Hand-over note after the customer visit

The customer supplies therapy aids to a large manufacturer of rehabilitation equipment. They need a soft pneumatic glove with a small table-top controller, which closes and opens the hand of a person recovering from a stroke. We start with the right hand, size L, at 20,000 sets a year. The manufacturer reopens the price every year, so they want €28 a set ex works and room to come down later.

**The hand**
- It is often limp, and one therapist must get the glove on.
- It is 165 to 190 mm from wrist to middle fingertip and 80 to 100 mm across. The wrist is 165 to 185 mm round.
- A finger joint can resist with 0.08 N m at half its bend.

**The exercise**
- Close the hand on the 68 mm, 35 g spiked ball that they already buy, then bring it back to straight, in 10 s each way.
- Therapists would like to go on to a fist: 70° at the fingers' base joints, 80° at the middle ones and 45° at the end ones.
- Any digit can be left out of the exercise.

**Safety**
- Air pressure stays within 1 bar.
- The hand is released if the electronics hang.
- The air line pulls off the controller by hand, below 20 N.

**The set**
- The controller stands at least 1 m from the hand and fits in 120 x 100 x 50 mm with the line unplugged.
- Glove, line and controller weigh 480 g at most, without the ball.
- It runs for 2 hours from a 3.7 V battery, at 3 W on average, and charges from 5 V through USB-C.
- The manufacturer's sensor glove, worn on the good hand, plugs in with a 3.5 mm jack.

# The design

**What a limp hand asks for**

The glove has to push fingers closed and pull them open, so each digit needs a drive that works both ways. The limp hand decides the cloth: nobody can push five slack fingers into a closed glove at once. The load is 0.08 N m at a joint. The air may have 100 kPa, and a small diaphragm pump also gives about 60 kPa of suction.

**Bellows along the back of each digit**

A soft bladder that only inflates would close the hand but not open it. A bellows does both: pressure lengthens it and curls the finger, and suction shortens it and straightens the finger.

One bellows per finger would save fittings. On a straight index finger it would span about 92 mm between its end flanges. Two bellows with a link between them span about 39 mm each. Buckling load falls with the square of length, so the single one would bow at less than a fifth of the thrust. I take two: one over the base joint, one over the middle and end joints together.

The folds are 18 mm over the crests and 9.6 mm at the roots. That acts like a 13.2 mm piston: 0.1 MPa x 137 mm² = 13.7 N of push, and 8.2 N of pull at 60 kPa. The long fingers' knuckles lie 28 mm apart, so 18 mm leaves room between chains.

**Taking the thrust back past the joint**

A bellows that pushes two anchors apart on stretchy cloth only stretches the cloth. Something must hold the anchors together without stopping the bend, so it has to pass close to the joint's axis. A loop of 1 mm polyester cord runs from anchor to anchor down both sides of the finger, with 7 N in each side against a 300 N rating.

The lever between chain and cord is about 17 mm at a finger's base joint and 20 mm further out. The gross torque is 13.7 N x 17 mm = 0.23 N m. Folding and bowing take a good part; I estimate that 0.10 to 0.14 N m remains at half bend in the fingers. The stroke is 70° x 17 mm = 21 mm at the base and 125° x 20 mm = 44 mm for the outer pair, which is why the folds are deep and the fingers' outer bellows has ten.

The bellows are blown in LDPE with an average wall of 0.4 mm, moulded in the curve of a relaxed hand. Their necks weld onto HDPE spigots, which needs no glue or clamps.

**Cloth that opens under the hand**

The back panel, in laminate with a woven backing, doesn't stretch. A knitted gusset crosses each base joint and leads to a sleeve made of a back and a palm panel. The palm and the fingers' roots stay open underneath, so the glove is laid on the hand and the sleeves are drawn on one by one. A wrist band, two web straps, a palm strap and a thumb strap close it with hook tape.

Each chain sits 10 mm above the cloth, so its thrust tries to tip the anchors. Two studs under each PA6 anchor pass through the cloth and are hot-staked into a tab inside. A root tab is 27 mm long, the others 16 mm. Fleece covers the tabs against the skin.

**One pump, five hand valves**

A pump for each digit would allow separate movement, but five at 60 g are 300 g of the 480 g allowed. One pump feeds all ten bellows, and a miniature stopcock shuts off any digit. Five solenoid valves would do that too, with five more drives and wires to the hand; the tight price speaks against them.

The stopcocks are three-way. A plain one would trap the digit's air, and pushing that finger straight would squeeze it above 1 bar. This one opens the digit to the air just before its feed is shut, so the lever traps no air wherever it is left. A catalogue one may be dearer, and larger than the 7.4 mm body drawn here.

Closed on the ball, the ten bellows are about 0.55 m long in all and hold 75 mL; hose, tubes and manifold add 22 mL. Filling them to 100 kPa takes 2 x 97 mL of free air, less the 71 mL in the straight, vented glove at the start, or about 0.12 L. At 2 L/min that takes 4 s at free flow, and longer as pressure builds. A 1 L/min pump would use up 7 of the 10 s before any such loss.

A PA6 manifold on the back of the hand splits the air. It lies on the hand's side of the wrist joint, so bending the wrist pulls on no branch tube. Its chamber of 16 x 48 mm puts 77 N on the cover at 100 kPa. The welded joint round it, about 123 mm long and 1 mm deep, carries that at 0.6 MPa, where even moist PA6 yields at about 40 MPa.

**Letting go when something fails**

Two three-way solenoid valves turn the flow round. A third valve is open without current and vents the glove. All four drives return through one switch, held on only by the power key's own chip, so a hung microcontroller cannot keep the pump running once that key is pressed. The chip also times out after an hour. With nobody at the key, that alone could leave a hand held for the whole hour. So a second switch in series is held on by a one-shot timer, which the microcontroller's main loop must keep restarting. The drives go off 0.5 s after its last pulse, and the vent valve opens.

A latch would hold the hose more firmly, but it would hold a frightened patient too. The plug has two O-rings and no latch. I estimate 11 N of grip, against 3.4 N of air load on the 6.6 mm bore.

**A flat controller**

The 27 mm pump head stacked on the 18.6 mm cell, with board, walls and feet, passes 50 mm. So they lie side by side, with the valves beside them and the board above, 1.7 mm clear of the pump head. The shells are ABS with 2 mm walls and 1.5° of draft. Ribs moulded into both hold pump, cell and valves, which saves brackets.

Pump and valves draw 0.92 A while closing and 0.66 A while opening, or 2.9 W on average at 3.7 V. A 2,000 mAh cell holds 7.4 Wh.

**Shapes that suit 20,000 sets**

Moulded fittings pay at this volume: nipples, links and end plugs run at 100,000 a year each. They part along their axes, with core pins for the bores. Four bellows moulds make all ten bellows, because the four fingers share one outer size, the three long ones share a knuckle size, and the little finger and thumb share another. Cloth panels are heat-set over pads, and the wrist band and web straps are die-cut flat. Tubes, stopcocks, pump, valves, cell, screws and tapes are catalogue types, which the customer can re-quote each year.

**Building and servicing it**

The palm strap goes on the back panel first, since the little finger's gusset covers its end. Gussets and sleeve backs follow. Cords, anchors, tabs and pads go in while the cloth lies open, and the palm panels close the sleeves. The manifold is welded and leak-tested before it is staked to the cloth. Each chain is welded and tested, then snapped into its three anchors, so a leaking chain can be changed without touching the sewing. Tubes push onto barbs. In the controller, the board is screwed to the lid, and four screws close the case.

**Check against the brief**

- Hand size: drawn for 186 mm from wrist to fingertip; the rest of the range is to be tested. Wrist: met, 150 to 205 mm.
- Putting it on a limp hand: to be tested with therapists.
- Closing on the ball: missed on a finger that resists, and on a limp one too once the relief valve is set lower. The index finger's outer joints need 84° together, and I estimate 86° unaided, so next to no torque is left there. The air adds only 60° of that to the moulded 26°, so a relief setting 4 kPa lower takes 2.4° and stops even a limp finger short. The fingers' outer bellows needs more or deeper folds for more stroke, to be worked out and tried; it may bow sooner.
- Fist: missed. The outer joints reach about 86° of 125°, and the little finger's base joint about 60° of 70°. I ask the customer whether the first series may stop at the ball, since 125° is 1.45 times today's curl.
- Joint resistance: missed when closing, as the push to spare is too small for a relief valve that keeps within 1 bar; to be tested when opening. The estimates are 0.10 N m or more to close at half bend, and 0.11 N m or more to open a straight digit. Closing torque fades toward full bend. The closing estimate holds at 100 kPa: a relief setting 7 kPa lower already takes the 0.02 N m that the fingers' outer joints have to spare, and one 13 kPa lower the 0.03 N m of the little finger's base joint. New bellows at both must make that up, at the lowest pressure at which the valve may open.
- 10 s each way: to be tested.
- Leaving a digit out: met, one stopcock each.
- 1 bar: missed for open digits. The pump's limit and the relief valve are both rated at 100 kPa, which leaves no margin for their tolerances. The relief valve must be set lower, so that it keeps within 1 bar at the top of its tolerance and at the pump's full flow; that costs closing push. The setting has to be worked out together with the new bellows, from the valve's tolerance and its rise at 2 L/min. Neither is in the model below yet, and it can't be released before both are. A digit that is shut off is open to the air and holds no pressure.
- Release: met in the circuit. When a hung controller stops pulsing, the drives are off and the vent valve is open 0.5 s later. The 0.12 L pumped in then leaves in 0.12 L / 2 L/min = 4 s if the valve passes as much as the pump, which is to be tested. A press of the power key or a pull on the hose frees the hand too, and a digit whose stopcock is shut has been let go already.
- Pull-off below 20 N: to be tested.
- Distance: met, 1.2 m of hose. Controller: met, 105 x 89.5 x 42 mm over feet and air port.
- Mass: met on a budget of 426 g.
- Power: 2.9 W plus the board's small draw, to be measured. Running time: met with a new cell, 7.4 Wh / 3 W = 2.5 h; a cell aged to 80% of its capacity falls just short of 2 h. To last, it needs 6 Wh / (0.8 x 3.7 V) = 2,030 mAh or more when new, so an 18650 of higher capacity must replace the one in the model.
- USB-C and 3.5 mm jack: to be tested. Both sockets sit on the board's edge opposite the air port, each behind its opening in the case. The jack's nose ends 0.5 mm inside the case's outer face, so the sensor glove's own plug must be tried in it.
- Price: €28 is not shown, as nothing is costed yet. Parts, moulds, sewing and assembly time must be quoted and added up before release. One pump, stopcocks, shared bellows and moulded-in brackets serve it.

The weak spots come from my own choices, and they stay open. Blowing such deep folds thins the crests, perhaps below 0.1 mm at the worst spot, so the first bellows must be cut open and measured, and others cycled at full pressure. If crests fail, the blown wall must be thicker. The spans are unguided and may bow by up to 16 mm if a finger stays straight; sideways bowing is not covered by my sums. It has to be worked out with the new bellows, and the spans need guides if neighbours touch. A linear charger at 0.8 A loses about (5 - 3.6) V x 0.8 A = 1.1 W under the lid, and (5 - 3) V x 0.8 A = 1.6 W while the cell is nearly empty. Its temperature is still to be measured at that point; if it gets too hot, the charging current must come down.

design.py (build123d, millimetres) builds the pieces and their assembly, and ends with product, the parts list, where each made piece names the folder of its shop programs. Its other words: bodies: what moves as one, the first standing still; joins: how the copies of a body hold; joints: a tree, each at 0 in the pose drawn; stops: copies that meet at the end of a range; cables: drawn only; order: each copy with the way it comes from, and how far; show: about six seconds of the product at work; stands: false if it is held, hung or bolted down; mounted: what a wall, door or bench holds; slings: cloth or cord fast to two bodies; yearly: how many are made in a year; spec: the ratings, loads, sizes and flows of such a product; drives: what moves each axis; tools: tool points with their payload. Part 1 of 2:

FILE: design.py
"""Soft pneumatic rehabilitation glove (right hand, size L) with its controller and its training ball."""
import functools
import itertools
import math
from collections import namedtuple

from build123d import *


def aimed(at, yaw=0, pitch=0, roll=0):
    return Pos(at) * Rot(Z=yaw) * Rot(Y=pitch) * Rot(X=roll)


# ---- The glove as it is worn: X toward the fingertips, Y toward the thumb, Z out of the back of the hand; the origin is the middle finger's knuckle
# The glove opens under the hand, so that it is laid on a limp hand and its sleeves are drawn on one by one; straps close it round the palm, the thumb's root and the wrist
GLOVE = aimed((-46, -8, 96), -106, 4, 39)
CLOTH = 1.5  # foam laminate with a brushed loop face: knitted and stretchy in gussets and sleeves, with a woven backing that doesn't stretch in back panel and straps
SEAM_LIFT = 0.16  # back and palm side are widest at this share of their height from the side seam, which lies at the height of the joints' axes
KNUCKLE_R, TAIL, VALLEY_R, VALLEY_ANGLE, PAD_SPARE = 20, 8, 1.6, 50, 2.5
NOSE, NOSE_R = 8.5, 24  # the round of a fingertip, over which the seam curves up toward the nail
LONG, SLIM, THICK = ((12.5, 11.5), (12.5, 11), (11.5, 9.5)), ((11, 10.5), (10.5, 9.5), (9.5, 8.5)), ((14, 12.5), (12, 10.5))  # half width and height of each phalanx
# knuckle, aim: base joint and metacarpal; angles: bend of each joint from straight; limits: its full bend; anchors: along the chain behind and beyond the base joint
# folds: of the knuckle bellows and of the outer one
# A sleeve is two open panels, back and palm, sewn along the sides and round the tip. Each is set in a shallow curve over a pad, where a flat one takes that curve from the finger
Digit = namedtuple("Digit", "knuckle aim lengths angles limits halves anchors folds")
FINGER_LIMITS, THUMB_LIMITS = (70, 80, 45), (45, 60)
LONG_BEND, SHORT_BEND, LONG_ANCHORS, SHORT_ANCHORS, LONG_FOLDS, SHORT_FOLDS, FINGER_FOLDS = 36, 8, (25, 39), (25, 20), 10, 8, 10
DIGITS = {
    "Index": Digit((-5, 28, -3), (11, 3, 3), (44, 26, 22), (LONG_BEND, 16, 10), FINGER_LIMITS, LONG, LONG_ANCHORS, (LONG_FOLDS, FINGER_FOLDS)),
    "Middle": Digit((0, 0, 0), (1, -3, 5), (46, 28, 24), (LONG_BEND, 18, 8), FINGER_LIMITS, LONG, LONG_ANCHORS, (LONG_FOLDS, FINGER_FOLDS)),
    "Ring": Digit((-2, -28, -4), (-4, -3, 8), (44, 26, 23), (LONG_BEND, 16, 10), FINGER_LIMITS, LONG, LONG_ANCHORS, (LONG_FOLDS, FINGER_FOLDS)),
    "Little": Digit((-16, -48, -16), (-6, 2, 6), (35, 21, 26), (SHORT_BEND, 19, 7), FINGER_LIMITS, SLIM, SHORT_ANCHORS, (SHORT_FOLDS, FINGER_FOLDS)),
    "Thumb": Digit((-47, 45, -50), (47, 11, -54), (33, 30), (SHORT_BEND, 33), THUMB_LIMITS, THICK, SHORT_ANCHORS, (SHORT_FOLDS, 5)),
}
FINGERS = list(DIGITS)[:4]
NAIL = {"Index": 11, "Thumb": 17}  # the tip anchor on the last phalanx; all four fingers take the index finger's bellows
# A gusset is the strip over a base joint: it laps on the back panel, and is open underneath. Its edges (y), its length behind the joint and its depth under the axis
GUSSETS = {"Index": (14, 60, 29, 7), "Middle": (-14, 14, 29, 7), "Ring": (-41, -14, 29, 7), "Little": (-80, -41, 33, 4), "Thumb": (-30, 20, 43, 1)}
CUFF_END, PANEL_FRONT, PANEL_EDGE = -132, -12, -19  # of the back panel
# Outlines (y, z) of the last of the back panel and the webs, at each (x, z, lean), from the little finger's edge over the back and round the palm
WRIST = [(-33, -7), (-30.5, 5), (-23, 12.5), (-13, 15), (-2, 15), (9, 15), (19, 12.5), (26.5, 5), (29, -7), (26.5, -19), (19, -26.5), (9, -29), (-2, -29), (-13, -29), (-23, -26.5), (-30.5, -19)]
WEBS = [(-38, -35), (-34, -25), (-27, -17), (-14, -13), (0, -12), (14, -15), (26, -19), (32, -24), (34, -30), (33, -36), (28, -40), (20, -40), (6, -39), (-13, -39), (-27, -41), (-35, -41)]
PALM = {
    (-140, 0, 0): WRIST, (-120, 0, 0): WRIST, (-100, 0, 0): WRIST,
    (-82, 0, 0): [(-38, -9), (-34, 4), (-25, 12.5), (-14, 15), (-2, 15), (9, 15), (20, 12.5), (28, 4), (30, -9), (26, -24), (20, -36), (9, -39), (-3, -34), (-15, -31), (-27, -29), (-36, -21)],
    (-64, 0, 0): [(-47, -14), (-40, -1), (-28, 11), (-16, 14.5), (-3, 15), (10, 14.5), (23, 11), (32, 2), (36, -12), (31, -29), (27, -45), (17, -48), (0, -38), (-15, -31), (-29, -30), (-42, -25)],
    (-45, 0, 0): [(-51, -19), (-41, -8), (-29, 3), (-16, 10), (-2, 12), (12, 11), (26, 7), (36, -2), (42, -15), (47, -31), (46, -47), (26, -46), (6, -35), (-13, -29), (-30, -29), (-45, -28)],
    (-25, 0, 0): [(-51, -21), (-41, -10), (-29, 1), (-15, 6), (0, 7.5), (14, 7), (27, 4), (36, -4), (40, -15), (41, -27), (36, -36), (22, -33), (6, -28), (-13, -26), (-30, -28), (-44, -29)],
    (-7, 0, 15): [(-49, -22), (-41, -12), (-29, 0), (-14, 5.5), (0, 7), (14, 6), (27, 3), (34, -3), (36, -11), (36, -21), (31, -27), (20, -26), (6, -24), (-13, -24), (-30, -27), (-43, -29)],
    (8, 0, 30): [(-44, -27), (-37, -17), (-28, -6), (-14, -2), (0, 0), (14, -3), (27, -7), (33, -12), (35, -18), (34, -24), (29, -28), (20, -28), (6, -27), (-13, -28), (-29, -33), (-40, -34)],
    (18, 0, 36): WEBS, (20, -22, 36): WEBS,
}

# ---- Straps: each runs (straight, inside radius, bend) one after the other
# A web strap is sewn to the back panel, passes between thumb and index finger, and hooks on the wrist band; it twists to lie flat, where here it bends in one plane
STRAP_W, BAND_W, BAND_T, STRAP_CORNER, HOOK_T = 15, 36, 2, 6, 1
INNER_STRAP, INNER_STRAP_AT = [(33, 13, 127), (26, 20, 43), (82, 0, 0)], GLOVE * aimed((-55, 33, 3), 19, 15, -25)
OUTER_STRAP, OUTER_STRAP_AT = [(29, 9, 94), (24, 26, 70), (82, 0, 0)], GLOVE * aimed((-56, 41, -8), 19, 33, -40)
WRIST_Y, WRIST_TOP, WRIST_W, WRIST_H, WRIST_R = -2, 15, 62, 44, 20
BAND_X, BAND_START, PULL_TAB, BAND_HOOK, STRAP_HOOK = -112, 8, 8, (22, 30), (18, 12)  # the band is loop-faced, laps by 70 and closes on wrists of 150 to 205
FLAT_W, FLAT_H, LAYER = WRIST_W - 2 * WRIST_R, WRIST_H - 2 * WRIST_R, BAND_T + HOOK_T
WRIST_BAND = [(BAND_START, WRIST_R, 90), (FLAT_W, WRIST_R, 90), (FLAT_H, WRIST_R, 90), (FLAT_W + LAYER, WRIST_R, 90), (FLAT_H, WRIST_R + LAYER, 90), (FLAT_W + PULL_TAB, 0, 0)]
BAND_AT = GLOVE * aimed((BAND_X, WRIST_Y - WRIST_W / 2, WRIST_TOP - WRIST_R - FLAT_H + BAND_START), -90, 90)  # it closes under the wrist
# Webbing holds the root anchors down on the hand. Each length runs through points (x, y, z, twist) of its inside
# The palm strap is caught between back panel and gusset at the little finger's edge, passes under the line of the anchors, and hooks on the tongue from the other edge; it takes up 25 or lets out 15
# The thumb strap is sewn beside the thumb's root anchor, goes round the heel of the hand and over the web straps, and hooks on the back panel
WEBBING_T, PALM_STRAP_X, HEEL_X = 1, -30, -76
WEBBING = {
    "Palm strap": [(PALM_STRAP_X, *row) for row in ((-54.6, -11.1, 4), (-55.5, -16, 7), (-53.5, -25, 4), (-45, -30, 0), (-30, -30.5, 0), (-16, -30.5, 0), (-6, -30.5, 0), (4, -30.5, 0))],
    "Palm tongue": [(PALM_STRAP_X, *row) for row in ((35.7, -8.3, 4), (38.7, -17.1, 11), (38, -25, 20), (31, -30.5, 25), (20, -30, 14), (6, -28.5, 0), (-10, -28.5, 0), (-28, -28.5, 0))],
    "Thumb strap": [(-66, 44.1, -50, -48), (-66, 41.3, -55.4, -41), (-67, 33, -58.5, -25), (-70, 15, -57, -15), (-73, -5, -52.5, -15), (-75, -25, -38, -15),
                    *((HEEL_X, *row) for row in ((-39.6, -24, -20), (-42.1, -12.1, -17), (-39.3, -2.9, -15), (-36.2, 5.9, -13)))],
}
HOOKED = ("Palm strap", "Thumb strap")

# ---- Bellows chains
# Their moulds have the curve of the relaxed hand, where straight ones would be bent as they are fitted
CREST_D, ROOT_D, BELLOWS_WALL = 18, 9.6, 0.4  # deep folds give the stroke, and stay round under suction
CREST_R, ROOT_R = 0.9, 0.55  # at the middle of the wall; each arc is drawn as three facets, and the wall even, where blowing leaves the crests thinner
NECK_L, NECK_WALL = 3, 0.5
AXIS_H = 10  # of the chain above the cloth
SOLE_W, SOLE_L, SOLE_T, SOLE_R, SOLE_DRAFT, POST_W = 13, 12, 1.8, 17, 0.1, 4
# Two studs under the sole pass through the cloth and are hot-staked flush into a tab, which lies along the bone and keeps the anchor from tipping; a fleece pad covers it
STUD_D, STUD_PITCH, STUD_PLAY, STUD_HEAD_D, STUD_HEAD_H, CLOTH_HOLE = 2.4, 6, 0.1, 4.4, 1, 2.8
TAB_T, TAB_R, TAB_CORNER, TAB, ROOT_TAB = 1.5, 12, 3, (6, 10), (20, 7)  # its length behind and before the anchor
FLEECE_T, FLEECE_RIM, ROOT_FLEECE_W = 1, 1, 15
# A stay is a loop of cord round a stud of each of the two anchors that a bellows pushes apart. It takes the thrust, 7 N a side, past the joints and near their axes
STAY_D, STAY_SUNK, STAY_RAMP, KNUCKLE_STAY_ANGLE = 1, 0.6, 22, 25  # tabs and stitches press it into the foam; it comes down to the side seam within the ramp; beside a knuckle it lies so many degrees above the axis
FORK_L, FORK_WALL, FORK_PLAY, HOOK, HOOK_H, HOOK_PLAY = 4, 1.4, 0.05, 0.45, 1.5, 0.25
SEAT_W, SEAT_L, LINK_D, LINK_L, FLANGE_D, FLANGE_T, FLANGE_DRAFT, NUB_D, NUB_L = 5.2, 4.2, 6.5, 12, 13, 1.2, 0.1, 7.6, 2.4
SPIGOT_D, SPIGOT_BORE, LINK_BORE = ROOT_D - 2 * BELLOWS_WALL + 0.04, 6, 2.2
END_FACE, LINK_FACE, COLLAR_L = SEAT_L / 2 + FLANGE_T, LINK_L / 2 + FLANGE_T, 1.4
SEAT_END = (SEAT_L / 2, SEAT_W - 1)

# ---- Air lines
Barb = namedtuple("Barb", "length stem crest tip bore")
TUBE, TUBE_BARB = (4, 2.5), Barb(6, 2.8, 3.1, 2.7, 1.5)  # for 4 x 2.5 pneumatic tube
HOSE, HOSE_BARB = (6, 4), Barb(9, 4.3, 4.7, 4.1, 2.4)  # for 6 x 4 pneumatic hose
TUBE_GAP = 0.3
VALVE_D, VALVE_H, ROTOR_D, ROTOR_TIGHT, VALVE_TURN, DOG_ANGLE, DOG_H = 7.4, 8, 4.6, 0.06, 90, 40, 1
LEVER_L, LEVER_W, LEVER_H, BEAD_D, BEAD_L, ROTOR_PLAY = 14, 2.4, 2.4, 5.4, 0.8, 0.2
RELEASE_D = 2.8  # the way from a shut digit to the air; so wide that it opens at 34 degrees of the lever's turn, before the feed is shut at 38
MANIFOLD = GLOVE * Pos(-78, WRIST_Y, WRIST_TOP)  # on the hand's side of the wrist joint, which lies at x = -88, so that bending the wrist pulls on no tube
MANIFOLD_L, MANIFOLD_W, MANIFOLD_H, MANIFOLD_R, MANIFOLD_WALL, PORT_Z, PORT_PITCH = 20, 52, 10.5, 5, 2, 5.5, 20
MANIFOLD_STUDS, MANIFOLD_TAB, MANIFOLD_TAB_R = (-9, 9), (14, 14), 60  # it is staked through the back panel like an anchor
COVER_T, COVER_EDGE, COVER_SEAT, COVER_PLAY, SHEAR = 2.2, 0.8, 1.2, 0.05, 0.3  # the weld is a shear joint
COVER_RIM, COVER_SUNK, HUB_BORE = 2, 0.3, 3.4  # the field of the cover, and the hollow in a lever's hub
# Two feeds leave the manifold at its rear and loop round; the tube bears bends of R 10, and none is under R 11
LOOPS = {"Little": [(-105, -26.5, 17.5), (-105.5, -42.5, 9), (-91.5, -48, 5)], "Thumb": [(-118, -19, 35), (-124.5, -15.5, 40.5), (-133, -2.5, 39.5), (-123, 22, 17.5), (-125.5, 37, 0)]}
THUMB_VALVE = aimed((-104.5, 33, -22.5), -12, 20, -90)
HOSE_WAY = [(-27, 120, 118), (-37, 155, 107), (-36, 187, 78), (0, 203, 64), (70, 205, 71), (130, 200, 69), (175, 196, 53), (210, 184, 36)]
COIL_AT, COIL_R, COIL_Z = (252, 140), (24, 45), (19, 10, 5, *[3.3] * 22, 4, 7)  # what the way leaves of the hose's 1.2 m lies coiled on the table; a height for each eighth of a turn
STEM_D, STEM_L, RINGS_X, RING_GROOVE_D, RING_GROOVE_W = 6.4, 11, (-8.4, -5.2), 4.3, 2.1  # two O-rings 4 x 1.5 seal, and hold with 11 N against the air's 3.4 N
RING_D, RING_T = 4, 1.5
GRIP_D, GRIP_L, RIB_D, RIB_T, RIBS = 7.5, 14, 11, 2, 4

# ---- Controller: X to the right, the air port at -Y, Z up from its underside
FOOT_D, FOOT_H, FOOT_SUNK, FEET = 10, 2, 1, (72, 40)
CASE = Pos(COIL_AT[0] + COIL_R[1], 20, FOOT_H - FOOT_SUNK) * Rot(Z=180)
CASE_L, CASE_W, CASE_H, CASE_R, CASE_EDGE, WALL, DRAFT, RIB, RIB_DRAFT = 105, 88, 41, 25, 4, 2, 1.5, 1.4, 0.6
RIM_Z, AIR_Z = CASE_H - WALL, 17
LIP_H, LIP_PLAY, PANEL_T, PANEL_RIM = 2.5, 0.15, 0.5, 1.5
POSTS, POST_D, POST_H, POST_BORE, TIE_H = [(-22, -35.5), (22, -35.5), (-31, 33), (31, 33)], 7.2, 30, 4.8, 24
SCREW_D, BOARD_SCREW_L, CASE_SCREW_L, SCREW_HEAD_D, SCREW_HEAD_H, SCREW_CLEAR = 2.2, 6.5, 9.5, 4.2, 1.8, 2.4  # ISO 7049 ST2.2
PILOT_D, PILOT_SPARE, BOSS_D = 1.7, 0.7, 4.6
VENT_AT, VENT_L, VENT_W, VENT_PITCH, VENTS = (0, 32), 10, 2, 4, 4
PUMP_AT, HEAD_D, HEAD_L, MOTOR_D, MOTOR_L, PUMP_PORTS, PUMP_TAGS = (10, 13, AIR_Z), 27, 25, 24.4, 31, 11, 10
FOAM_T, FOAM_L, FOAM_X, FOAM_SQUEEZE = 2, 24, -29, 0.65
PAD, PAD_SQUEEZE, PAD_Y = (8, 8, 3), 1, -2  # foam between each solenoid valve and its rib in the lid
CELL_AT, CELL_D, CELL_L, CELL_TAPE = (-14.5, -11.5, 12.3), 18.6, 68, (30, 10, 1.5)
CRADLE_X, CELL_CRADLE_X, KEEPER_X, CRADLE_H, STOP_H, STOP_L, SEAT_PLAY = (-35, -19), 15, -28.5, 12, 10, 8, 0.3
SOLENOID_X, SOLENOID, SOLENOID_HEAD, SOLENOID_PORTS, SOLENOID_TAGS_Y = (29, 42), (12, 18, 13), 4, 6, -12
SOLENOID_SEATS, SEAT_ARM = ((-4, 2.5), (14, 21)), 2.5
DUMP_AT, DUMP, DUMP_SEATS, DUMP_TAGS = (-34.5, -29, AIR_Z), (15, 8, 10), (-39, -30), 4  # the vent valve
RELIEF_Y, RELIEF_BOSS_H, RELIEF_D, RELIEF_H, RELIEF_STEM = 17.8, 8.6, 8, 6, (3, 3)  # the relief valve stands in a boss on the air socket
SENSOR_BARB_Z = 4.6  # on the side of that boss
SENSOR_AT, SENSOR, SENSOR_LEG, SENSOR_PITCH = (-2, 34), (7, 7, 3), (2, 0.6, 0.3), 2.54  # under the board
SENSOR_WAY = [(16.5, -25.5, 22), (21, -20, 22.5), (18, 13, 23), (24.5, 25.5, 18), (20.5, 35.5, 7.5), (7.5, 38.5, 6), (-0.5, 36.5, 13)]  # of its tube, which is pushed on and clipped with the lid held open
TUBE_FORK, TUBE_FORK_W, TUBE_FORK_SLOT = SENSOR_WAY[2], 7.4, 3.7  # keeps the tube in its lane between pump and valves as the lid closes
CLIP_D, CLIP_T, CLIP_W, CLIP_AT = 3.8, 0.3, 2, 0.8  # a spring clip squeezes each end of it behind the barb's crest
TAG = (1.5, 0.5, 2)  # solder tag
SOCKET_D, SOCKET_BORE, SOCKET_DEEP, SOCKET_L, GALLERY_D, GALLERY_BORE, SOCKET_BARBS = 9.6, 6.6, 11.5, 23.3, 6, 3, (21.1, 14.5)
SOCKET_Y, LUG_AT, LUG_W, LUG_T = -45.5, (-8.5, 9.5), 6, 2
BOARD_W, BOARD_Y, BOARD_T, BOARD_Z, BOARD_R = 52, (-30.5, 41.4), 1.2, 32.2, 2
BOARD_TOP, BOARD_HOLES = BOARD_Z + BOARD_T, [(x, y) for x in (-22, 22) for y in (-27.5, 35)]
KEYS, KEY_D, KEY_LINE = [(-17.6, -16), (0, -24.5), (17.6, -16)], 11.5, 0.3  # mode, power, level
SPRING_D, SPRING_WIRE, SPRING_FREE, SPRING_FITTED = 6.5, 0.5, 7, RIM_Z - BOARD_TOP
CUP_D, CUP_WALL, CUP_H = 7.1, 1.1, 2.5  # keeps each spring under its key
DIGIT_Y, DIGIT_PITCH, SEGMENT_L, SEGMENT_W, WELL_H, WELL_WALL = 12, 14, 10.5, 2.4, 3, 1.3
SEGMENTS = [(0, DIGIT_Y + k * DIGIT_PITCH, 0) for k in (1, 0, -1)] + [(i * DIGIT_PITCH / 2, DIGIT_Y + k * DIGIT_PITCH / 2, 90) for i in (-1, 1) for k in (1, -1)]
LAMPS, LAMP_D = [(-21, DIGIT_Y + 10), (-21, DIGIT_Y), (-21, DIGIT_Y - 10), (14, 19)], 3  # three modes, battery
USB_X, USB_NOTCH, USB_Z = 10, 13, 31.3  # passes the overmould of a USB-C plug
JACK_X, JACK_NOTCH, JACK_Z = -11, 6.4, BOARD_TOP + 2.5  # 3.5 mm jack of the mirror glove
USB, JACK, JACK_NOSE, JACK_BORE = (9, 7.3, 3.2), (6, 12, 5), (4.8, 2), 3.6  # the two sockets, flush with the board's edge but for the jack's nose
PLUGS = {"cell": (-17, -8, -1), "pump": (-17, 0, -1), "valves": (15, -3, 1), "vent": (-12.5, -22, -1)}  # JST PH under the board: middle of the pins, and the way it faces along X
PLUG_PITCH, PLUG_REACH, PLUG_Z, LEAD_D = 2, 7, BOARD_Z - 2.5, 1
LOOP_X, LOOP_Y, LOOP_Z, LOOP_R, LOOP_PITCH = {"cell": -30, "pump": -40, "valves": 34, "vent": -46}, -30, 31, 4.5, 1.5  # the leads' slack

# ---- Training ball: latitude and count of each ring of spikes
BALL_R, BALL_WALL, SPIKE_R, SPIKE_ROOT_D, SPIKE_TIP_D = 26.5, 2.2, 34, 5, 2
SPIKE_RINGS = [(7.5, 24), (22.5, 22), (37.5, 19), (52.5, 15), (67.5, 9), (82.5, 3)]
BALL_Z = SPIKE_R * math.sin(math.radians(SPIKE_RINGS[-1][0])) + SPIKE_TIP_D / 2 * math.cos(math.radians(SPIKE_RINGS[-1][0]))

UP, DOWN = (Align.CENTER, Align.CENTER, Align.MIN), (Align.CENTER, Align.CENTER, Align.MAX)
ALONG_X, ALONG_Y, ABOUT = (0, 90, 0), (-90, 0, 0), Rot(Z=180)
FAR = 200


# ================================================================ Cloth
@functools.cache
def frames(name):
    """The metacarpal, then each phalanx, with its origin on its joint and Y along the axis."""
    digit = DIGITS[name]
    out = [aimed(digit.knuckle, *digit.aim)]
    for length, angle in zip((0, *digit.lengths), digit.angles):
        out.append(out[-1] * Pos(length, 0, 0) * Rot(Y=angle))
    return out


def chain_corner(name):
    """How much longer than each of its two bones the chain is where it passes the bent base joint."""
    return (DIGITS[name].halves[0][1] + AXIS_H) * math.tan(math.radians(DIGITS[name].angles[0] / 2))


def arch(w, h, side=1, past=0):
    """Points on the back (side 1) or the palm side (-1) of a digit, an arc of an ellipse from one side seam to the other, or so many degrees past them."""
    lift = SEAM_LIFT * h
    start = -math.asin(lift / (h - lift)) - math.radians(past)
    return [Vector(0, side * w * math.cos(t), side * (lift + (h - lift) * math.sin(t))) for t in (start + (math.pi - 2 * start) * k / 10 for k in range(11))]


def finger_section(place, w, h, sides, past):
    """Both sides of a digit, or one, which is closed by a straight line."""
    arcs = [Edge.make_spline(arch(w, h, side, past), parameters=list(range(11))) for side in sides]
    return place * Wire(arcs if len(sides) == 2 else [*arcs, Edge.make_line(arcs[0] @ 1, arcs[0] @ 0)])


def root_reach(name):
    """From the base joint back to the heel of the root tab."""
    return DIGITS[name].anchors[0] - chain_corner(name) + ROOT_TAB[0]


@functools.cache
def digit_line(name):
    """The middle of a digit, from under the heel of its root tab to where its tip begins to round."""
    bones, end = frames(name), DIGITS[name].lengths[-1] + CLOTH - NOSE
    with BuildLine(mode=Mode.PRIVATE) as line:
        FilletPolyline((bones[0] * Pos(-root_reach(name), 0, 0)).position, *(b.position for b in bones[1:]), (bones[-1] * Pos(end, 0, 0)).position, radius=KNUCKLE_R)
    return line.wire()


def digit_row(name, run, under):
    """Place, half width and height of a digit, so far beyond its base joint and so far under the outside of the cloth."""
    digit, path = DIGITS[name], digit_line(name)
    share, (w, h) = min((run + root_reach(name)) / path.length, 1), digit.halves[0]
    for i in range(1, len(digit.lengths)):
        t = min(max((run - sum(digit.lengths[:i]) + 8) / 16, 0), 1)
        w, h = (v + (b - a) * t * t * (3 - 2 * t) for v, a, b in zip((w, h), digit.halves[i - 1], digit.halves[i]))
    way = path % share
    return Plane(path @ share, x_dir=way, z_dir=way.cross(Plane(frames(name)[0]).y_dir)).location, w - under, h - under


@functools.cache
def digit_last(name, under, sides=(1, -1), past=0):
    """A digit or one side of it, from the back of the hand to its tip, so far under the outside of the cloth."""
    length = digit_line(name).length
    count = round(length / 5)
    rows = [digit_row(name, length * k / count - root_reach(name), under) for k in range(count + 1)]

    turns = [math.radians(t) for t in (20, 40, 57, 71, 82)]
    ahead = [lambda x: Pos(x, 0, 0), lambda x: Pos(0, 0, NOSE_R) * Rot(Y=-math.degrees(x / NOSE_R)) * Pos(0, 0, -NOSE_R)]
    tail, nose = ([(place * step(depth * math.sin(t)), w * math.cos(t), h * math.cos(t)) for t in turns]
                  for (place, w, h), depth, step in zip((rows[0], rows[-1]), (under - TAIL, NOSE - under), ahead))
    return Solid.make_loft([finger_section(*row, sides, past) for row in (*tail[::-1], *rows, *nose)])


@functools.cache
def palm_last(under):
    """Wrist, back of the hand and the webs between the fingers, so far under the outside of the back panel."""
    places = [aimed((x, 0, z), 0, lean) for x, z, lean in PALM]
    runs = [0, *itertools.accumulate((b.position - a.position).length for a, b in zip(places, places[1:]))]
    grain = [Edge.make_spline([(place * Pos(0, *row[k])).position for place, row in zip(places, PALM.values())], parameters=runs) for k in range(len(WRIST))]
    loop = lambda points: Edge.make_spline(points, periodic=True, parameters=list(range(len(points) + 1)))
    at = lambda edge, t: Vector(edge.geom_adaptor().Value(t))
    wires = []
    for run in (runs[-1] * k / 30 for k in range(31)):
        ring, behind = (loop([at(line, t) for line in grain]) for t in (run, run - 0.1))
        facing, points = (at(ring, 8) - at(ring, 0)).cross(at(ring, 4) - at(ring, 0)).normalized(), []
        for t in range(len(grain)):
            inward, step = (at(ring, t + 0.01) - at(ring, t)).cross(facing).normalized(), at(ring, t) - at(behind, t)
            points.append(at(ring, t) + inward * under * math.hypot(1, step.dot(inward) / step.dot(facing)))
        wires.append(Wire([loop(points)]))
    return Solid.make_loft(wires)


def hand_last(under, names=FINGERS):
    """The palm with some of its digits, so far under the outside of the gussets; the back panel lies one thickness down."""
    return palm_last(under - CLOTH).fuse(*(digit_last(name, under) for name in names))


def cloth_pad(last, low, high):
    """What a piece of cloth is set over: its last as far as a little beyond the cut edges, with the steep valleys between palm and digits rounded."""
    def steep(edge):
        sides = [face for face in block.faces() if face.geom_type != GeomType.PLANE and edge in face.edges()]
        points = edge.positions([k / 10 for k in range(11)])
        within = any(all(a <= v <= b for a, v, b in zip(low, p, high)) for p in points)
        return within and len(sides) == 2 and any(sides[0].normal_at(p).get_angle(sides[1].normal_at(p)) > VALLEY_ANGLE for p in points)

    with BuildPart(mode=Mode.PRIVATE) as block:
        add(last)
        with Locations((Vector(low) + Vector(high)) / 2):
            Box(*(b - a + 2 * PAD_SPARE for a, b in zip(low, high)), mode=Mode.INTERSECT)
        if valleys := block.edges().filter_by(steep):
            fillet(valleys, VALLEY_R)
    return block.part


def covering(outside, inside, low, high, studs):
    with BuildPart() as cloth:
        add(outside)
        with Locations(low):
            Box(*(Vector(high) - Vector(low)), align=Align.MIN, mode=Mode.INTERSECT)
        add(inside, mode=Mode.SUBTRACT)
        for point in studs:
            with Locations(point):
                Cylinder(CLOTH_HOLE / 2, 4 * CLOTH, mode=Mode.SUBTRACT)
    return cloth.part


def studs(name, under):
    """Where the six studs of a digit's anchors pass, so far under the outside of the cloth, from the root to the tip."""
    return [place * Pos(side * STUD_PITCH / 2, 0, -AXIS_H - under) for place in stations(name) for side in (-1, 1)]


PANEL_CUTS = (CUFF_END, -FAR, PANEL_EDGE), (PANEL_FRONT, FAR, FAR)


def hand_pad():
    return cloth_pad(hand_last(2 * CLOTH), *PANEL_CUTS)


def hand_studs():
    return [place.position for name in FINGERS for place in studs(name, 1.5 * CLOTH)[:2]] + [(GLOVE.inverse() * MANIFOLD * Pos(0, y, -CLOTH / 2)).position for y in MANIFOLD_STUDS]


def make_hand():
    """The back panel, from the cuff to the knuckles."""
    return covering(hand_last(CLOTH), hand_pad(), *PANEL_CUTS, hand_studs())


def stall(name):
    """The frame of a digit's cloth, on its base joint and along its first phalanx; the fingers' frames share the glove's Y."""
    digit = DIGITS[name]
    return aimed((digit.knuckle[0], 0, digit.knuckle[2]), 0, digit.aim[1] + digit.angles[0]) if name in FINGERS else frames(name)[1]


def cross_seam(name):
    """Gusset and back are flatlocked between the two studs of the middle anchor, so that its tab bridges the seam."""
    return (stall(name).inverse() * stations(name)[1] * Pos(0, 0, -AXIS_H)).position.X


def stall_studs(name):
    return [(stall(name).inverse() * place).position for place in studs(name, CLOTH / 2)]


def gusset_cuts(name):
    y0, y1, back, depth = GUSSETS[name]
    return (-back, y0, -depth), (cross_seam(name), y1, FAR)


def gusset_pad(name):
    return cloth_pad(stall(name).inverse() * hand_last(CLOTH, [name]), *gusset_cuts(name))


def gusset(name):
    return covering(stall(name).inverse() * hand_last(0, [name]), gusset_pad(name), *gusset_cuts(name), stall_studs(name)[:3])


def panel_lasts(name, side):
    """The outside of a sleeve's back (side 1) or palm (-1), and its inside, which runs on past the side seams."""
    return [stall(name).inverse() * digit_last(name, under, (side,), past) for under, past in ((0, 0), (CLOTH, 29))]


def panel_cuts(name):
    return (cross_seam(name), -FAR, -FAR), (FAR, FAR, FAR)


def back_panel(name):
    return covering(*panel_lasts(name, 1), *panel_cuts(name), stall_studs(name)[3:])


def palm_panel(name):
    return covering(*panel_lasts(name, -1), *panel_cuts(name), [])


def make_index_gusset(): return gusset("Index")
def make_index_back(): return back_panel("Index")
def make_index_palm(): return palm_panel("Index")
def make_middle_gusset(): return gusset("Middle")
def make_middle_back(): return back_panel("Middle")
def make_middle_palm(): return palm_panel("Middle")
def make_ring_gusset(): return gusset("Ring")
def make_ring_back(): return back_panel("Ring")
def make_ring_palm(): return palm_panel("Ring")
def make_little_gusset(): return gusset("Little")
def make_little_back(): return back_panel("Little")
def make_little_palm(): return palm_panel("Little")
def make_thumb_gusset(): return gusset("Thumb")
def make_thumb_back(): return back_panel("Thumb")
def make_thumb_palm(): return palm_panel("Thumb")


def strap(run, width, thickness):
    """A strip that starts along X with its inside at z = 0 and bends downward; its ends have round corners."""
    with BuildPart() as strip:
        place = Location()
        for k, (length, radius, angle) in enumerate(run):
            with BuildSketch(Plane(place)) as flat:
                Rectangle(length, width, align=(Align.MIN, Align.CENTER))
                if k in (0, len(run) - 1):
                    fillet(flat.vertices().group_by(Axis.X)[-1 if k else 0], STRAP_CORNER)
            extrude(amount=thickness)
            if angle:
                place = place * Pos(length, 0, -radius)
                with BuildSketch(Plane(place * Plane.YZ.location)):
                    with Locations((0, radius + thickness / 2)):
                        Rectangle(width, thickness)
                revolve(axis=Axis(place.position, Plane(place).y_dir), revolution_arc=angle)
                place = place * Rot(Y=angle) * Pos(0, 0, radius)
    return strip.part


def make_inner_strap(): return strap(INNER_STRAP, STRAP_W, CLOTH)
def make_outer_strap(): return strap(OUTER_STRAP, STRAP_W, CLOTH)
def make_wrist_band(): return strap(WRIST_BAND, BAND_W, BAND_T)


def strap_end(run):
    """The end of a strap's inside, with X along it."""
    place = Location()
    for length, radius, angle in run:
        place = place * Pos(length, 0, -radius) * Rot(Y=angle) * Pos(0, 0, radius)
    return place


def hook_patch(length, width):
    with BuildPart() as tape:
        Box(length, width, HOOK_T, align=(Align.MAX, Align.CENTER, Align.MAX))
    return tape.part


def make_hook_tape(): return hook_patch(*BAND_HOOK)
def make_strap_hook(): return hook_patch(*STRAP_HOOK)


def webbing_rows(name):
    """A frame at each point of a length of webbing, with X along it and Z away from the hand."""
    points = [Vector(row[:3]) for row in WEBBING[name]]
    path, across = Edge.make_spline(points), Vector(math.copysign(1, points[0].Y), 0, 0)
    ways = [path.tangent_at(point) for point in points]
    return [Plane(point, x_dir=way, z_dir=across.cross(way)).location * Rot(X=row[3]) for point, way, row in zip(points, ways, WEBBING[name])]


def webbing(name):
    rows = webbing_rows(name)
    runs = [0, *itertools.accumulate((b.position - a.position).length for a, b in zip(rows, rows[1:]))]
    edges = [Edge.make_spline([(row * Pos(0, side * STRAP_W / 2, 0)).position for row in rows], parameters=runs) for side in (-1, 1)]
    with BuildPart() as band:
        thicken(Face.make_surface_from_curves(*edges), WEBBING_T)
    return band.part


# ================================================================ Bellows chains
def stations(name):
    """The middle of the forks of a digit's root, middle and tip anchor."""
    digit, bones = DIGITS[name], frames(name)
    (root, link), corner, height = digit.anchors, chain_corner(name), digit.halves[0][1] + AXIS_H
    out = [bones[0] * Pos(corner - root, 0, height), bones[1] * Pos(link - corner, 0, height)]
    if name in NAIL:
        return [*out, bones[-1] * Pos(NAIL[name], 0, digit.halves[-1][1] + AXIS_H)]
    _, middle, tip = stations("Index")
    return [*out, out[1] * middle.inverse() * tip]


def bellows_ends(name, k):
    """The flanges that the knuckle bellows (k = 0) or the outer one (k = 1) lies between."""
    first, last = stations(name)[k:k + 2]
    return first * Pos((END_FACE, LINK_FACE)[k], 0, 0), last * Pos(-(LINK_FACE, END_FACE)[k], 0, 0)


def bellows_path(name, k):
    """The centre line of a bellows' folds, and its far flange, both from its first flange."""
    first, last = bellows_ends(name, k)
    last = first.inverse() * last
    return Edge.make_spline([Vector(NECK_L, 0, 0), (last * Pos(-NECK_L, 0, 0)).position], [Vector(1, 0, 0), Plane(last).x_dir]), last


def fold_line(pitch):
    """One fold at the middle of the wall, from root to root: (along, radius, slope) at the corners of the facets of its arcs."""
    root, crest = (ROOT_D - BELLOWS_WALL) / 2 + ROOT_R, (CREST_D - BELLOWS_WALL) / 2 - CREST_R
    flank = math.atan2(crest - root, pitch / 2) + math.asin((ROOT_R + CREST_R) / math.hypot(crest - root, pitch / 2))
    rise = [(ROOT_R * math.sin(a), root - ROOT_R * math.cos(a), a) for a in (flank / 3, flank)]
    rise += [(pitch / 2 - CREST_R * math.sin(a), crest + CREST_R * math.cos(a), a) for a in (flank, flank / 3)]
    return rise + [(pitch - along, radius, -a) for along, radius, a in rise[::-1]]


def bellows_skin(name, k, side, past=(0, 0)):
    """The outside (side 1) or the inside (side -1) of a bellows."""
    (path, last), folds = bellows_path(name, k), DIGITS[name].folds[k]
    pitch, half = path.length / folds, side * BELLOWS_WALL / 2
    neck = lambda place: Wire.make_circle(ROOT_D / 2 - BELLOWS_WALL + (NECK_WALL if side > 0 else 0), Plane(place * Plane.YZ.location))
    rings = []
    for fold, (along, radius, slope) in itertools.product(range(folds), fold_line(pitch)):
        share = (fold * pitch + along) / path.length
        rings.append(Wire.make_circle(radius + half * math.cos(slope), Plane(path @ share, x_dir=(0, 1, 0), z_dir=path % share).offset(-half * math.sin(slope))))
    first_neck, last_neck = ([neck(place * Pos(x, 0, 0)) for x in ends] for place, ends in ((Location(), (-past[0], NECK_L - ROOT_R)), (last, (ROOT_R - NECK_L, past[1]))))
    return Solid.make_loft([*first_neck, *rings, *last_neck], ruled=True)


def bellows(name, k):
    with BuildPart() as part:
        add(bellows_skin(name, k, 1))
        add(bellows_skin(name, k, -1, (1, 1)), mode=Mode.SUBTRACT)
    return part.part


def make_knuckle_bellows(): return bellows("Index", 0)
def make_short_knuckle_bellows(): return bellows("Little", 0)
def make_finger_bellows(): return bellows("Index", 1)
def make_thumb_bellows(): return bellows("Thumb", 1)


def outline(points):
    """The half section of a round piece along X, from (x, diameter) pairs."""
    return Face(Wire.make_polygon([(x, d / 2) for x, d in points]))


def spigot(face):
    """A flange, and the spigot that a bellows' neck is welded on."""
    tip = face + NECK_L
    return [(face - FLANGE_T, NUB_D), (face - FLANGE_T + FLANGE_DRAFT, FLANGE_D), (face - FLANGE_DRAFT, FLANGE_D), (face, SPIGOT_D), (tip - 0.6, SPIGOT_D), (tip, SPIGOT_D - 0.7)]


def spigot_bore(face):
    return [(face, LINK_BORE + 0.2), (face + 0.4, SPIGOT_BORE), (face + NECK_L, SPIGOT_BORE + 0.2)]


def barb_points(barb, start=0):
    return [(start, barb.stem), (start + barb.length / 2, barb.stem), (start + barb.length / 2, barb.crest), (start + barb.length, barb.tip)]


def mirrored(points):
    return [(-x, d) for x, d in points[::-1]]


@functools.cache
def barb_body(barb, sunk):
    """A barb along X, whose stem begins so far behind its base."""
    with BuildPart(mode=Mode.PRIVATE) as part:
        revolve(outline([(-sunk, 0), (-sunk, barb.stem), *barb_points(barb)[1:], (barb.length, 0)]), Axis.X)
    return part.part


def sole_section(x):
    """Hollow underneath for the finger, and drafted toward both ends."""
    less = SOLE_DRAFT * abs(x) / (SOLE_L / 2)
    with BuildSketch(Plane.YZ.offset(x), mode=Mode.PRIVATE) as section:
        with Locations((0, SOLE_T - less - AXIS_H)):
            Rectangle(SOLE_W - 2 * less, 2 * SOLE_T, align=(Align.CENTER, Align.MAX))
        with Locations((0, -AXIS_H - SOLE_R)):
            Circle(SOLE_R + less, mode=Mode.SUBTRACT)
    return section.sketch


def stud(length, staked):
    """A stud that hangs from its origin: with its flush head, or as moulded, longer by what the head takes."""
    r, head = STUD_D / 2, STUD_HEAD_D / 2
    spare = STUD_HEAD_H * ((head * head + head * r + r * r) / (3 * r * r) - 1)
    with BuildPart(mode=Mode.PRIVATE) as part:
        Cylinder(r, length + (0 if staked else spare), align=DOWN)
        if staked:
            with Locations((0, 0, -length)):
                Cone(head, r, STUD_HEAD_H, align=UP)
    return part.part


def studded_anchor(layers, staked=True):
    """A sole with studs for so many layers of cloth, a post, and a fork whose two hooks snap over the square seat of a fitting."""
    inside, floor, ledge = SEAT_W / 2 + FORK_PLAY, -SEAT_W / 2, SEAT_W / 2 + HOOK_PLAY
    with BuildPart() as anchor:
        loft([sole_section(x) for x in (-SOLE_L / 2, 0, SOLE_L / 2)], ruled=True)
        with BuildSketch(Plane.YZ) as fork:
            with Locations((0, ledge + HOOK_H)):
                Rectangle(2 * (inside + FORK_WALL), ledge + HOOK_H - floor + 1.5 * FORK_WALL, align=(Align.CENTER, Align.MAX))
            fillet(fork.vertices().group_by(Axis.Y)[0], 1.5 * FORK_WALL)
            fillet(fork.vertices().group_by(Axis.Y)[-1], FORK_WALL / 2)
            Rectangle(POST_W, AXIS_H - SOLE_T / 2, align=(Align.CENTER, Align.MAX))
            mouth = [(inside, floor), (inside, ledge), (inside - HOOK, ledge), (inside - HOOK, ledge + 0.3), (inside + 0.1, ledge + HOOK_H)]
            Polygon(*mouth, *mirrored(mouth), align=None, mode=Mode.SUBTRACT)
        extrude(amount=FORK_L / 2, both=True)
        with Locations((0, 0, SOLE_T / 2 - AXIS_H)), GridLocations(STUD_PITCH, 0, 2, 1):
            add(stud(SOLE_T / 2 + layers * CLOTH + TAB_T, staked))
    return anchor.part


def make_anchor(): return studded_anchor(1)
def make_root_anchor(): return studded_anchor(2)


def saddle(lengths, width, radius, thickness):
    """A plate with round corners that is curved across; its origin is on its crown."""
    with BuildPart(mode=Mode.PRIVATE) as plate:
        with Locations(((lengths[1] - lengths[0]) / 2, 0, -radius)):
            Cylinder(radius, sum(lengths), rotation=ALONG_X)
            Cylinder(radius - thickness, sum(lengths), rotation=ALONG_X, mode=Mode.SUBTRACT)
        with BuildSketch():
            with Locations(((lengths[1] - lengths[0]) / 2, 0)):
                RectangleRounded(sum(lengths), width, TAB_CORNER)
        extrude(amount=-radius, mode=Mode.INTERSECT)
    return plate.part


def tab(lengths, radius, pitch):
    with BuildPart() as plate:
        add(saddle(lengths, SOLE_W, radius, TAB_T))
        with Locations(Pos(0, 0, -TAB_T) * Rot(X=180)), GridLocations(pitch, 0, 2, 1):
            CounterSinkHole((STUD_D + STUD_PLAY) / 2, (STUD_HEAD_D + STUD_PLAY) / 2, 2 * TAB_T, 90)
    return plate.part


def make_tab(): return tab(TAB, TAB_R, STUD_PITCH)
def make_root_tab(): return tab(ROOT_TAB, TAB_R, STUD_PITCH)
def make_manifold_tab(): return tab(MANIFOLD_TAB, MANIFOLD_TAB_R, MANIFOLD_STUDS[1] - MANIFOLD_STUDS[0])


def tab_places(name):
    """The crown of a digit's three tabs; the long ends of the outer two face each other."""
    return [place * Pos(0, 0, -AXIS_H - layers * CLOTH) * turn for place, layers, turn in zip(stations(name), (2 if name in FINGERS else 1, 1, 1), (Location(), Location(), ABOUT))]


def open_pad(lengths, radius):
    with BuildPart() as fleece:
        with Locations((0, 0, -TAB_T)):
            add(saddle([length + FLEECE_RIM for length in lengths], ROOT_FLEECE_W, radius - TAB_T, FLEECE_T))
    return fleece.part


def make_root_pad(): return open_pad(ROOT_TAB, TAB_R)
def make_manifold_pad(): return open_pad(MANIFOLD_TAB, MANIFOLD_TAB_R)


def fleece_section(w, h):
    """Across a sleeve of that half width and height, about its middle: under the tab, and down to the side seams."""
    w, h = w - CLOTH, h - CLOTH - TAB_T
    with BuildSketch(Plane.YZ, mode=Mode.PRIVATE) as section:
        Ellipse(w, h)
        Ellipse(w - FLEECE_T, h - FLEECE_T, mode=Mode.SUBTRACT)
        with Locations((0, -FLEECE_RIM)):
            Rectangle(2 * w, 2 * h, align=(Align.CENTER, Align.MAX), mode=Mode.SUBTRACT)
    return section.sketch


def sleeve_pad(w, h):
    """A pad inside a sleeve, whose edges are caught in the side seams."""
    with BuildPart() as fleece:
        extrude(Pos(-TAB[0] - FLEECE_RIM, 0, CLOTH - h) * fleece_section(w, h), sum(TAB) + 2 * FLEECE_RIM, dir=(1, 0, 0))
    return fleece.part


def knuckle_pad(name):
    """The pad of a finger's middle tab runs on over the middle joint, and keeps the stay off it."""
    digit = DIGITS[name]
    start, end = digit.anchors[1] - chain_corner(name) - TAB[0] - FLEECE_RIM, sum(digit.lengths[:2]) - 2 * FLEECE_RIM
    rows = [digit_row(name, start + (end - start) * k / 8, 0) for k in range(9)]
    with BuildPart() as fleece:
        loft([tab_places(name)[1].inverse() * place * fleece_section(w, h) for place, w, h in rows])
    return fleece.part


def make_link_pad(): return knuckle_pad("Index")
def make_nail_pad(): return sleeve_pad(*LONG[-1])
def make_little_link_pad(): return knuckle_pad("Little")
def make_little_nail_pad(): return sleeve_pad(*SLIM[-1])
def make_thumb_link_pad(): return sleeve_pad(*THICK[0])
def make_thumb_nail_pad(): return sleeve_pad(*THICK[-1])


def stay_points(name, k):
    """One side of the knuckle stay (k = 0) or the sleeve stay (k = 1), from behind one stud to before the other."""
    digit, path, bend = DIGITS[name], digit_line(name), (STUD_D + STAY_D) / 2
    unders = [layers * CLOTH - STAY_SUNK for layers in (2 if k == 0 and name in FINGERS else 1, 1)]
    first, last = (studs(name, under)[i] for under, i in zip(unders, ((0, 3), (2, 5))[k]))
    start, end = (path.param_at_point(path.closest_points(place.position)[0]) * path.length - root_reach(name) for place in (first, last))
    count, low, between = round((end - start) / 4), (KNUCKLE_STAY_ANGLE, -10)[k], []
    for i in range(1, count):
        run, t = start + (end - start) * i / count, i / count
        place, w, h = digit_row(name, run, unders[0] + (unders[1] - unders[0]) * t * t)
        down = math.sin(math.pi / 2 * min(min(run - start, end - run) / STAY_RAMP, 1))
        angle = math.radians(90 + (low - 90) * down)
        between.append((place * Pos(0, w * math.cos(angle), h * (SEAM_LIFT + (1 - SEAM_LIFT) * math.sin(angle)))).position)
    turn = lambda place, *angles: [(place * Rot(Z=a) * Pos(bend, 0, 0)).position for a in angles]
    return [*turn(first, 180, 135), *between, *turn(last, 45, 0)]


def stay(name, k):
    """Drawn in the frame of the digit's metacarpal; its knot is left out"""
    side = [(frames(name)[0].inverse() * Pos(point)).position for point in stay_points(name, k)]
    with BuildPart() as cord:
        with BuildLine():
            Spline(*side, tangents=[(0, 1, 0), (0, -1, 0)], tangent_scalars=[1, 1])
        with BuildSketch(Plane(side[0], z_dir=(0, 1, 0))):
            Circle(STAY_D / 2)
        sweep()
        mirror(about=Plane.XZ)
    return cord.part


def fitting(outside, bore):
    """Round, but for the square seat at its origin."""
    solid = lambda points: outline([(points[0][0], 0), *points, (points[-1][0], 0)])
    with BuildPart() as part:
        revolve(solid(outside), Axis.X)
        Box(SEAT_L, SEAT_W, SEAT_W)
        revolve(solid(bore), Axis.X, mode=Mode.SUBTRACT)
    return part.part


def make_link():
    half = [SEAT_END, (SEAT_L / 2, LINK_D), (LINK_L / 2, LINK_D), *spigot(LINK_FACE)]
    return fitting([*mirrored(half), *half], [*mirrored(spigot_bore(LINK_FACE)), (0, LINK_BORE), *spigot_bore(LINK_FACE)])


def make_inlet_nipple():
    base = SEAT_L / 2 + COLLAR_L
    tail = [SEAT_END, (SEAT_L / 2, LINK_D), (base, LINK_D), *barb_points(TUBE_BARB, base)]
    return fitting([*mirrored(tail), SEAT_END, *spigot(END_FACE)], [(-base - TUBE_BARB.length, TUBE_BARB.bore), (-SEAT_L / 2, TUBE_BARB.bore), (-SEAT_L / 2, LINK_BORE), *spigot_bore(END_FACE)])


def make_end_plug():
    nose = -SEAT_L / 2 - NUB_L
    with BuildPart() as plug:
        add(fitting([(nose, NUB_D), (-SEAT_L / 2, NUB_D), *mirrored([SEAT_END]), SEAT_END, *spigot(END_FACE)], [(nose + 1.5, LINK_BORE), *spigot_bore(END_FACE)]))
        fillet(plug.edges().filter_by(GeomType.CIRCLE).sort_by(Axis.X)[0], NUB_L / 2)
    return plug.part


# ================================================================ Air lines
def rim_sector(start, angle, z, height):
    """A sector of a disc, from a valve's axis to its outside."""
    with BuildPart(mode=Mode.PRIVATE) as sector:
        with Locations(Pos(0, 0, z) * Rot(Z=start)):
            Cylinder(VALVE_D / 2, height, arc_size=angle, align=None)
    return sector.part


def make_valve_body():
    """The two ends of the notch in its rim stop the lever at open and at shut."""
    with BuildPart() as body:
        Cylinder(VALVE_D / 2, VALVE_H)
        with PolarLocations(VALVE_D / 2, 2):
            add(barb_body(TUBE_BARB, 1))
        add(rim_sector(-DOG_ANGLE / 2, VALVE_TURN + DOG_ANGLE, VALVE_H / 2 - DOG_H, DOG_H), mode=Mode.SUBTRACT)
        Cylinder(ROTOR_D / 2, VALVE_H, mode=Mode.SUBTRACT)
        Cylinder(TUBE_BARB.bore / 2, VALVE_D + 2 * TUBE_BARB.length, rotation=ALONG_X, mode=Mode.SUBTRACT)
        with Locations((0, VALVE_D / 2, 0)):
            Cylinder(RELEASE_D / 2, VALVE_D, rotation=ALONG_Y, mode=Mode.SUBTRACT)
    return body.part


def make_valve_rotor():
    """Open when the lever lies along the tube; across it, the side bore joins the digit to the hole in the body's side."""
    with BuildPart() as rotor:
        with Locations((0, 0, -VALVE_H / 2 - ROTOR_PLAY)):
            Cylinder((ROTOR_D + ROTOR_TIGHT) / 2, VALVE_H + 2 * ROTOR_PLAY, align=UP)
            Cone(ROTOR_D / 2 - 0.1, BEAD_D / 2, BEAD_L, align=DOWN)
        with BuildSketch(Plane.XY.offset(VALVE_H / 2 + ROTOR_PLAY)):
            Circle(VALVE_D / 2)
            SlotOverall(LEVER_L, LEVER_W)
        extrude(amount=LEVER_H)
        with Locations((0, 0, VALVE_H / 2 + ROTOR_PLAY)):
            Cylinder(HUB_BORE / 2, LEVER_H, align=UP, mode=Mode.SUBTRACT)
        add(rim_sector(-DOG_ANGLE / 2, DOG_ANGLE, VALVE_H / 2 + ROTOR_PLAY - DOG_H, DOG_H))
        Cylinder(TUBE_BARB.bore / 2, VALVE_D, rotation=ALONG_X, mode=Mode.SUBTRACT)
        with Locations((0, -VALVE_D / 2, 0)):
            Cylinder(RELEASE_D / 2, VALVE_D, rotation=ALONG_Y, mode=Mode.SUBTRACT)
    return rotor.part


OUTLETS = {name: Pos(MANIFOLD_L / 2, (1 - k) * PORT_PITCH, PORT_Z) for k, name in enumerate(FINGERS[:3])}
OUTLETS |= {name: Pos(-MANIFOLD_L / 2, -share * PORT_PITCH, PORT_Z) * ABOUT for name, share in (("Little", 1), ("Thumb", 0.5))}
UNDER_MANIFOLD = MANIFOLD * Pos(0, 0, -CLOTH) * Rot(Z=90)
INLET = Pos(-MANIFOLD_L / 2, 0, PORT_Z) * ABOUT
PORTS = [(place, TUBE_BARB) for place in OUTLETS.values()] + [(INLET, HOSE_BARB)]


def rounded(length, width, radius, less=0, z=0):
    """A rectangle with round corners at height z, drawn in by less all round."""
    with BuildSketch(Plane.XY.offset(z), mode=Mode.PRIVATE) as sketch:
        RectangleRounded(length - 2 * less, width - 2 * less, radius - less)
    return sketch.sketch


def manifold_plan(less, z):
    return rounded(MANIFOLD_L, MANIFOLD_W, MANIFOLD_R, less, z)

def manifold_room():
    """The chamber, and over it the seat that locates the cover."""
    with BuildPart(mode=Mode.PRIVATE) as room:
        extrude(manifold_plan(MANIFOLD_WALL, MANIFOLD_H - COVER_SEAT), MANIFOLD_WALL + COVER_SEAT - MANIFOLD_H, taper=1)
        extrude(manifold_plan(MANIFOLD_WALL - SHEAR - COVER_PLAY, MANIFOLD_H), -COVER_SEAT)
    return room.part


def make_manifold(staked=True):
    with BuildPart() as box:
        extrude(manifold_plan(0, PORT_Z), MANIFOLD_H - PORT_Z, taper=1)
        extrude(manifold_plan(0, PORT_Z), -PORT_Z, taper=1)
        with Locations(*((0, y) for y in MANIFOLD_STUDS)):
            add(stud(CLOTH + TAB_T, staked))
        for place, barb in PORTS:
            add(place * barb_body(barb, 1))
        add(manifold_room(), mode=Mode.SUBTRACT)
        for place, barb in PORTS:
            with Locations(place * Pos(barb.length, 0, 0) * Rot(*ALONG_X)):
                Cone(barb.bore / 2 - 0.09, barb.bore / 2, barb.length + 1.5 * MANIFOLD_WALL, align=DOWN, mode=Mode.SUBTRACT)
    return box.part


def make_manifold_cover():
    """Wider than the chamber by the shear joint; drawn on its ledge, from where the horn melts it down flush"""
    with BuildPart() as cover:
        extrude(manifold_plan(MANIFOLD_WALL - SHEAR, 0), COVER_T)
        fillet(cover.edges().group_by(Axis.Z)[-1], COVER_EDGE)
        extrude(manifold_plan(MANIFOLD_WALL + COVER_RIM, COVER_T), -COVER_SUNK, mode=Mode.SUBTRACT)
    return cover.part


def make_hose_plug():
    pitch = (GRIP_L - RIB_T) / (RIBS - 1)
    ribs = [p for k in range(RIBS) for p in ((k * pitch, GRIP_D), (k * pitch, RIB_D), (k * pitch + RIB_T, RIB_D), (k * pitch + RIB_T, GRIP_D))][1:-1]
    grooves = [(x + side * RING_GROOVE_W / 2, d) for x in RINGS_X for side, d in ((-1, STEM_D), (-1, RING_GROOVE_D), (1, RING_GROOVE_D), (1, STEM_D))]
    bore = [(GRIP_L + HOSE_BARB.length, HOSE_BARB.bore), (GRIP_L / 2, HOSE_BARB.bore - 0.4), (-STEM_L, HOSE_BARB.bore)]
    with BuildPart() as plug:
        revolve(outline([(-STEM_L, STEM_D - 1.2), (1 - STEM_L, STEM_D), *grooves, (0, STEM_D), *ribs, *barb_points(HOSE_BARB, GRIP_L), *bore]), Axis.X)
    return plug.part


def make_plug_ring():
    with BuildPart() as ring:
        Torus((RING_D + RING_T) / 2, RING_T / 2)
    return ring.part


def nipple_base(name):
    return GLOVE * stations(name)[0] * Pos(-SEAT_L / 2 - COLLAR_L, 0, 0) * ABOUT


@functools.cache
def valve_place(name):
    """A finger's valve sits on short stubs of tube, which hold it while its lever is turned."""
    if name == "Thumb":
        return GLOVE * THUMB_VALVE
    if name == "Little":
        return nipple_base(name) * Pos(2 * TUBE_BARB.length + 2 + VALVE_D / 2, 0, 0) * ABOUT
    a, b = (place * Pos(TUBE_BARB.length, 0, 0) for place in (MANIFOLD * OUTLETS[name], nipple_base(name)))
    stub = ((b.position - a.position).length - VALVE_D) / 2 - TUBE_BARB.length
    a, b = ((place * Pos(stub / 2, 0, 0)).position for place in (a, b))  # so that each stub is one even arc
    way, middle = (b - a).normalized(), (a + b) / 2
    return Plane(middle, x_dir=way, z_dir=way.cross(Plane(GLOVE).z_dir.cross(way))).location


PUMP = CASE * Pos(PUMP_AT)
SOCKET = CASE * Pos(0, SOCKET_Y, AIR_Z)
PLUG = SOCKET * Rot(Z=-90)
SOLENOID_Y = [PUMP_AT[1] + side * PUMP_PORTS / 2 for side in (-1, 1)]
SOLENOIDS = [CASE * Pos(x, y, AIR_Z) for x, y in zip(SOLENOID_X, SOLENOID_Y)]  # suction, pressure
DUMP_PORT = Pos(DUMP[0] / 2, 0, 0)
SENSOR_PLACE, SENSOR_PORT = CASE * Pos(*SENSOR_AT, BOARD_Z) * Rot(X=180), Pos(0, 0, SENSOR[2]) * Rot(Y=-90)
SOCKET_PORTS = [place * Pos(GALLERY_D / 2, 0, 0) for place in (*(Pos(0, y, 0) for y in SOCKET_BARBS), Pos(0, SOCKET_BARBS[1], 0) * ABOUT, Pos(0, RELIEF_Y, SENSOR_BARB_Z))]  # emptying, filling, vent, sensor
COMMON_PORT = Pos(-SOLENOID[0] / 2, 0, 0) * ABOUT
OPEN_PORT, SHUT_PORT = (Pos(side * SOLENOID_PORTS / 2, SOLENOID_HEAD - SOLENOID[1], 0) * Rot(Z=-90) for side in (1, -1))  # joined to the common port without and with current
COIL = [(Pos(COIL_AT) * Rot(Z=-45 * k) * Pos(0, COIL_R[0] + (COIL_R[1] - COIL_R[0]) * k / (len(COIL_Z) - 1), z)).position for k, z in enumerate(COIL_Z)]
# Each line: the barb that it starts on, the one that it ends on, and points between
LINES = {
    **{f"{name} feed": (MANIFOLD * OUTLETS[name], valve_place(name) * ABOUT * Pos(VALVE_D / 2, 0, 0), [(GLOVE * Pos(p)).position for p in LOOPS.get(name, [])]) for name in DIGITS},
    **{f"{name} branch": (valve_place(name) * Pos(VALVE_D / 2, 0, 0), nipple_base(name), []) for name in DIGITS},
    "Suction tube": (PUMP * Pos(0, -PUMP_PORTS / 2, 0), SOLENOIDS[0] * COMMON_PORT, []),
    "Pressure tube": (PUMP * Pos(0, PUMP_PORTS / 2, 0), SOLENOIDS[1] * COMMON_PORT, []),
    "Emptying tube": (SOLENOIDS[0] * OPEN_PORT, SOCKET * SOCKET_PORTS[0], [(CASE * Pos(*p, AIR_Z)).position for p in ((28.5, -22), (19, -26))]),
    "Filling tube": (SOLENOIDS[1] * SHUT_PORT, SOCKET * SOCKET_PORTS[1], [(CASE * Pos(*p, AIR_Z)).position for p in ((40.5, -14.5), (34, -26.5), (22, -30.5))]),
    "Vent tube": (SOCKET * SOCKET_PORTS[2], CASE * Pos(DUMP_AT) * DUMP_PORT, []),
    "Sensor tube": (SOCKET * SOCKET_PORTS[3], SENSOR_PLACE * SENSOR_PORT, [(CASE * Pos(p)).position for p in SENSOR_WAY]),
    "Hose": (MANIFOLD * INLET, PLUG * Pos(GRIP_L, 0, 0), HOSE_WAY + COIL),
}
STRAIGHT_LINES = ("Little branch", "Suction tube", "Pressure tube")
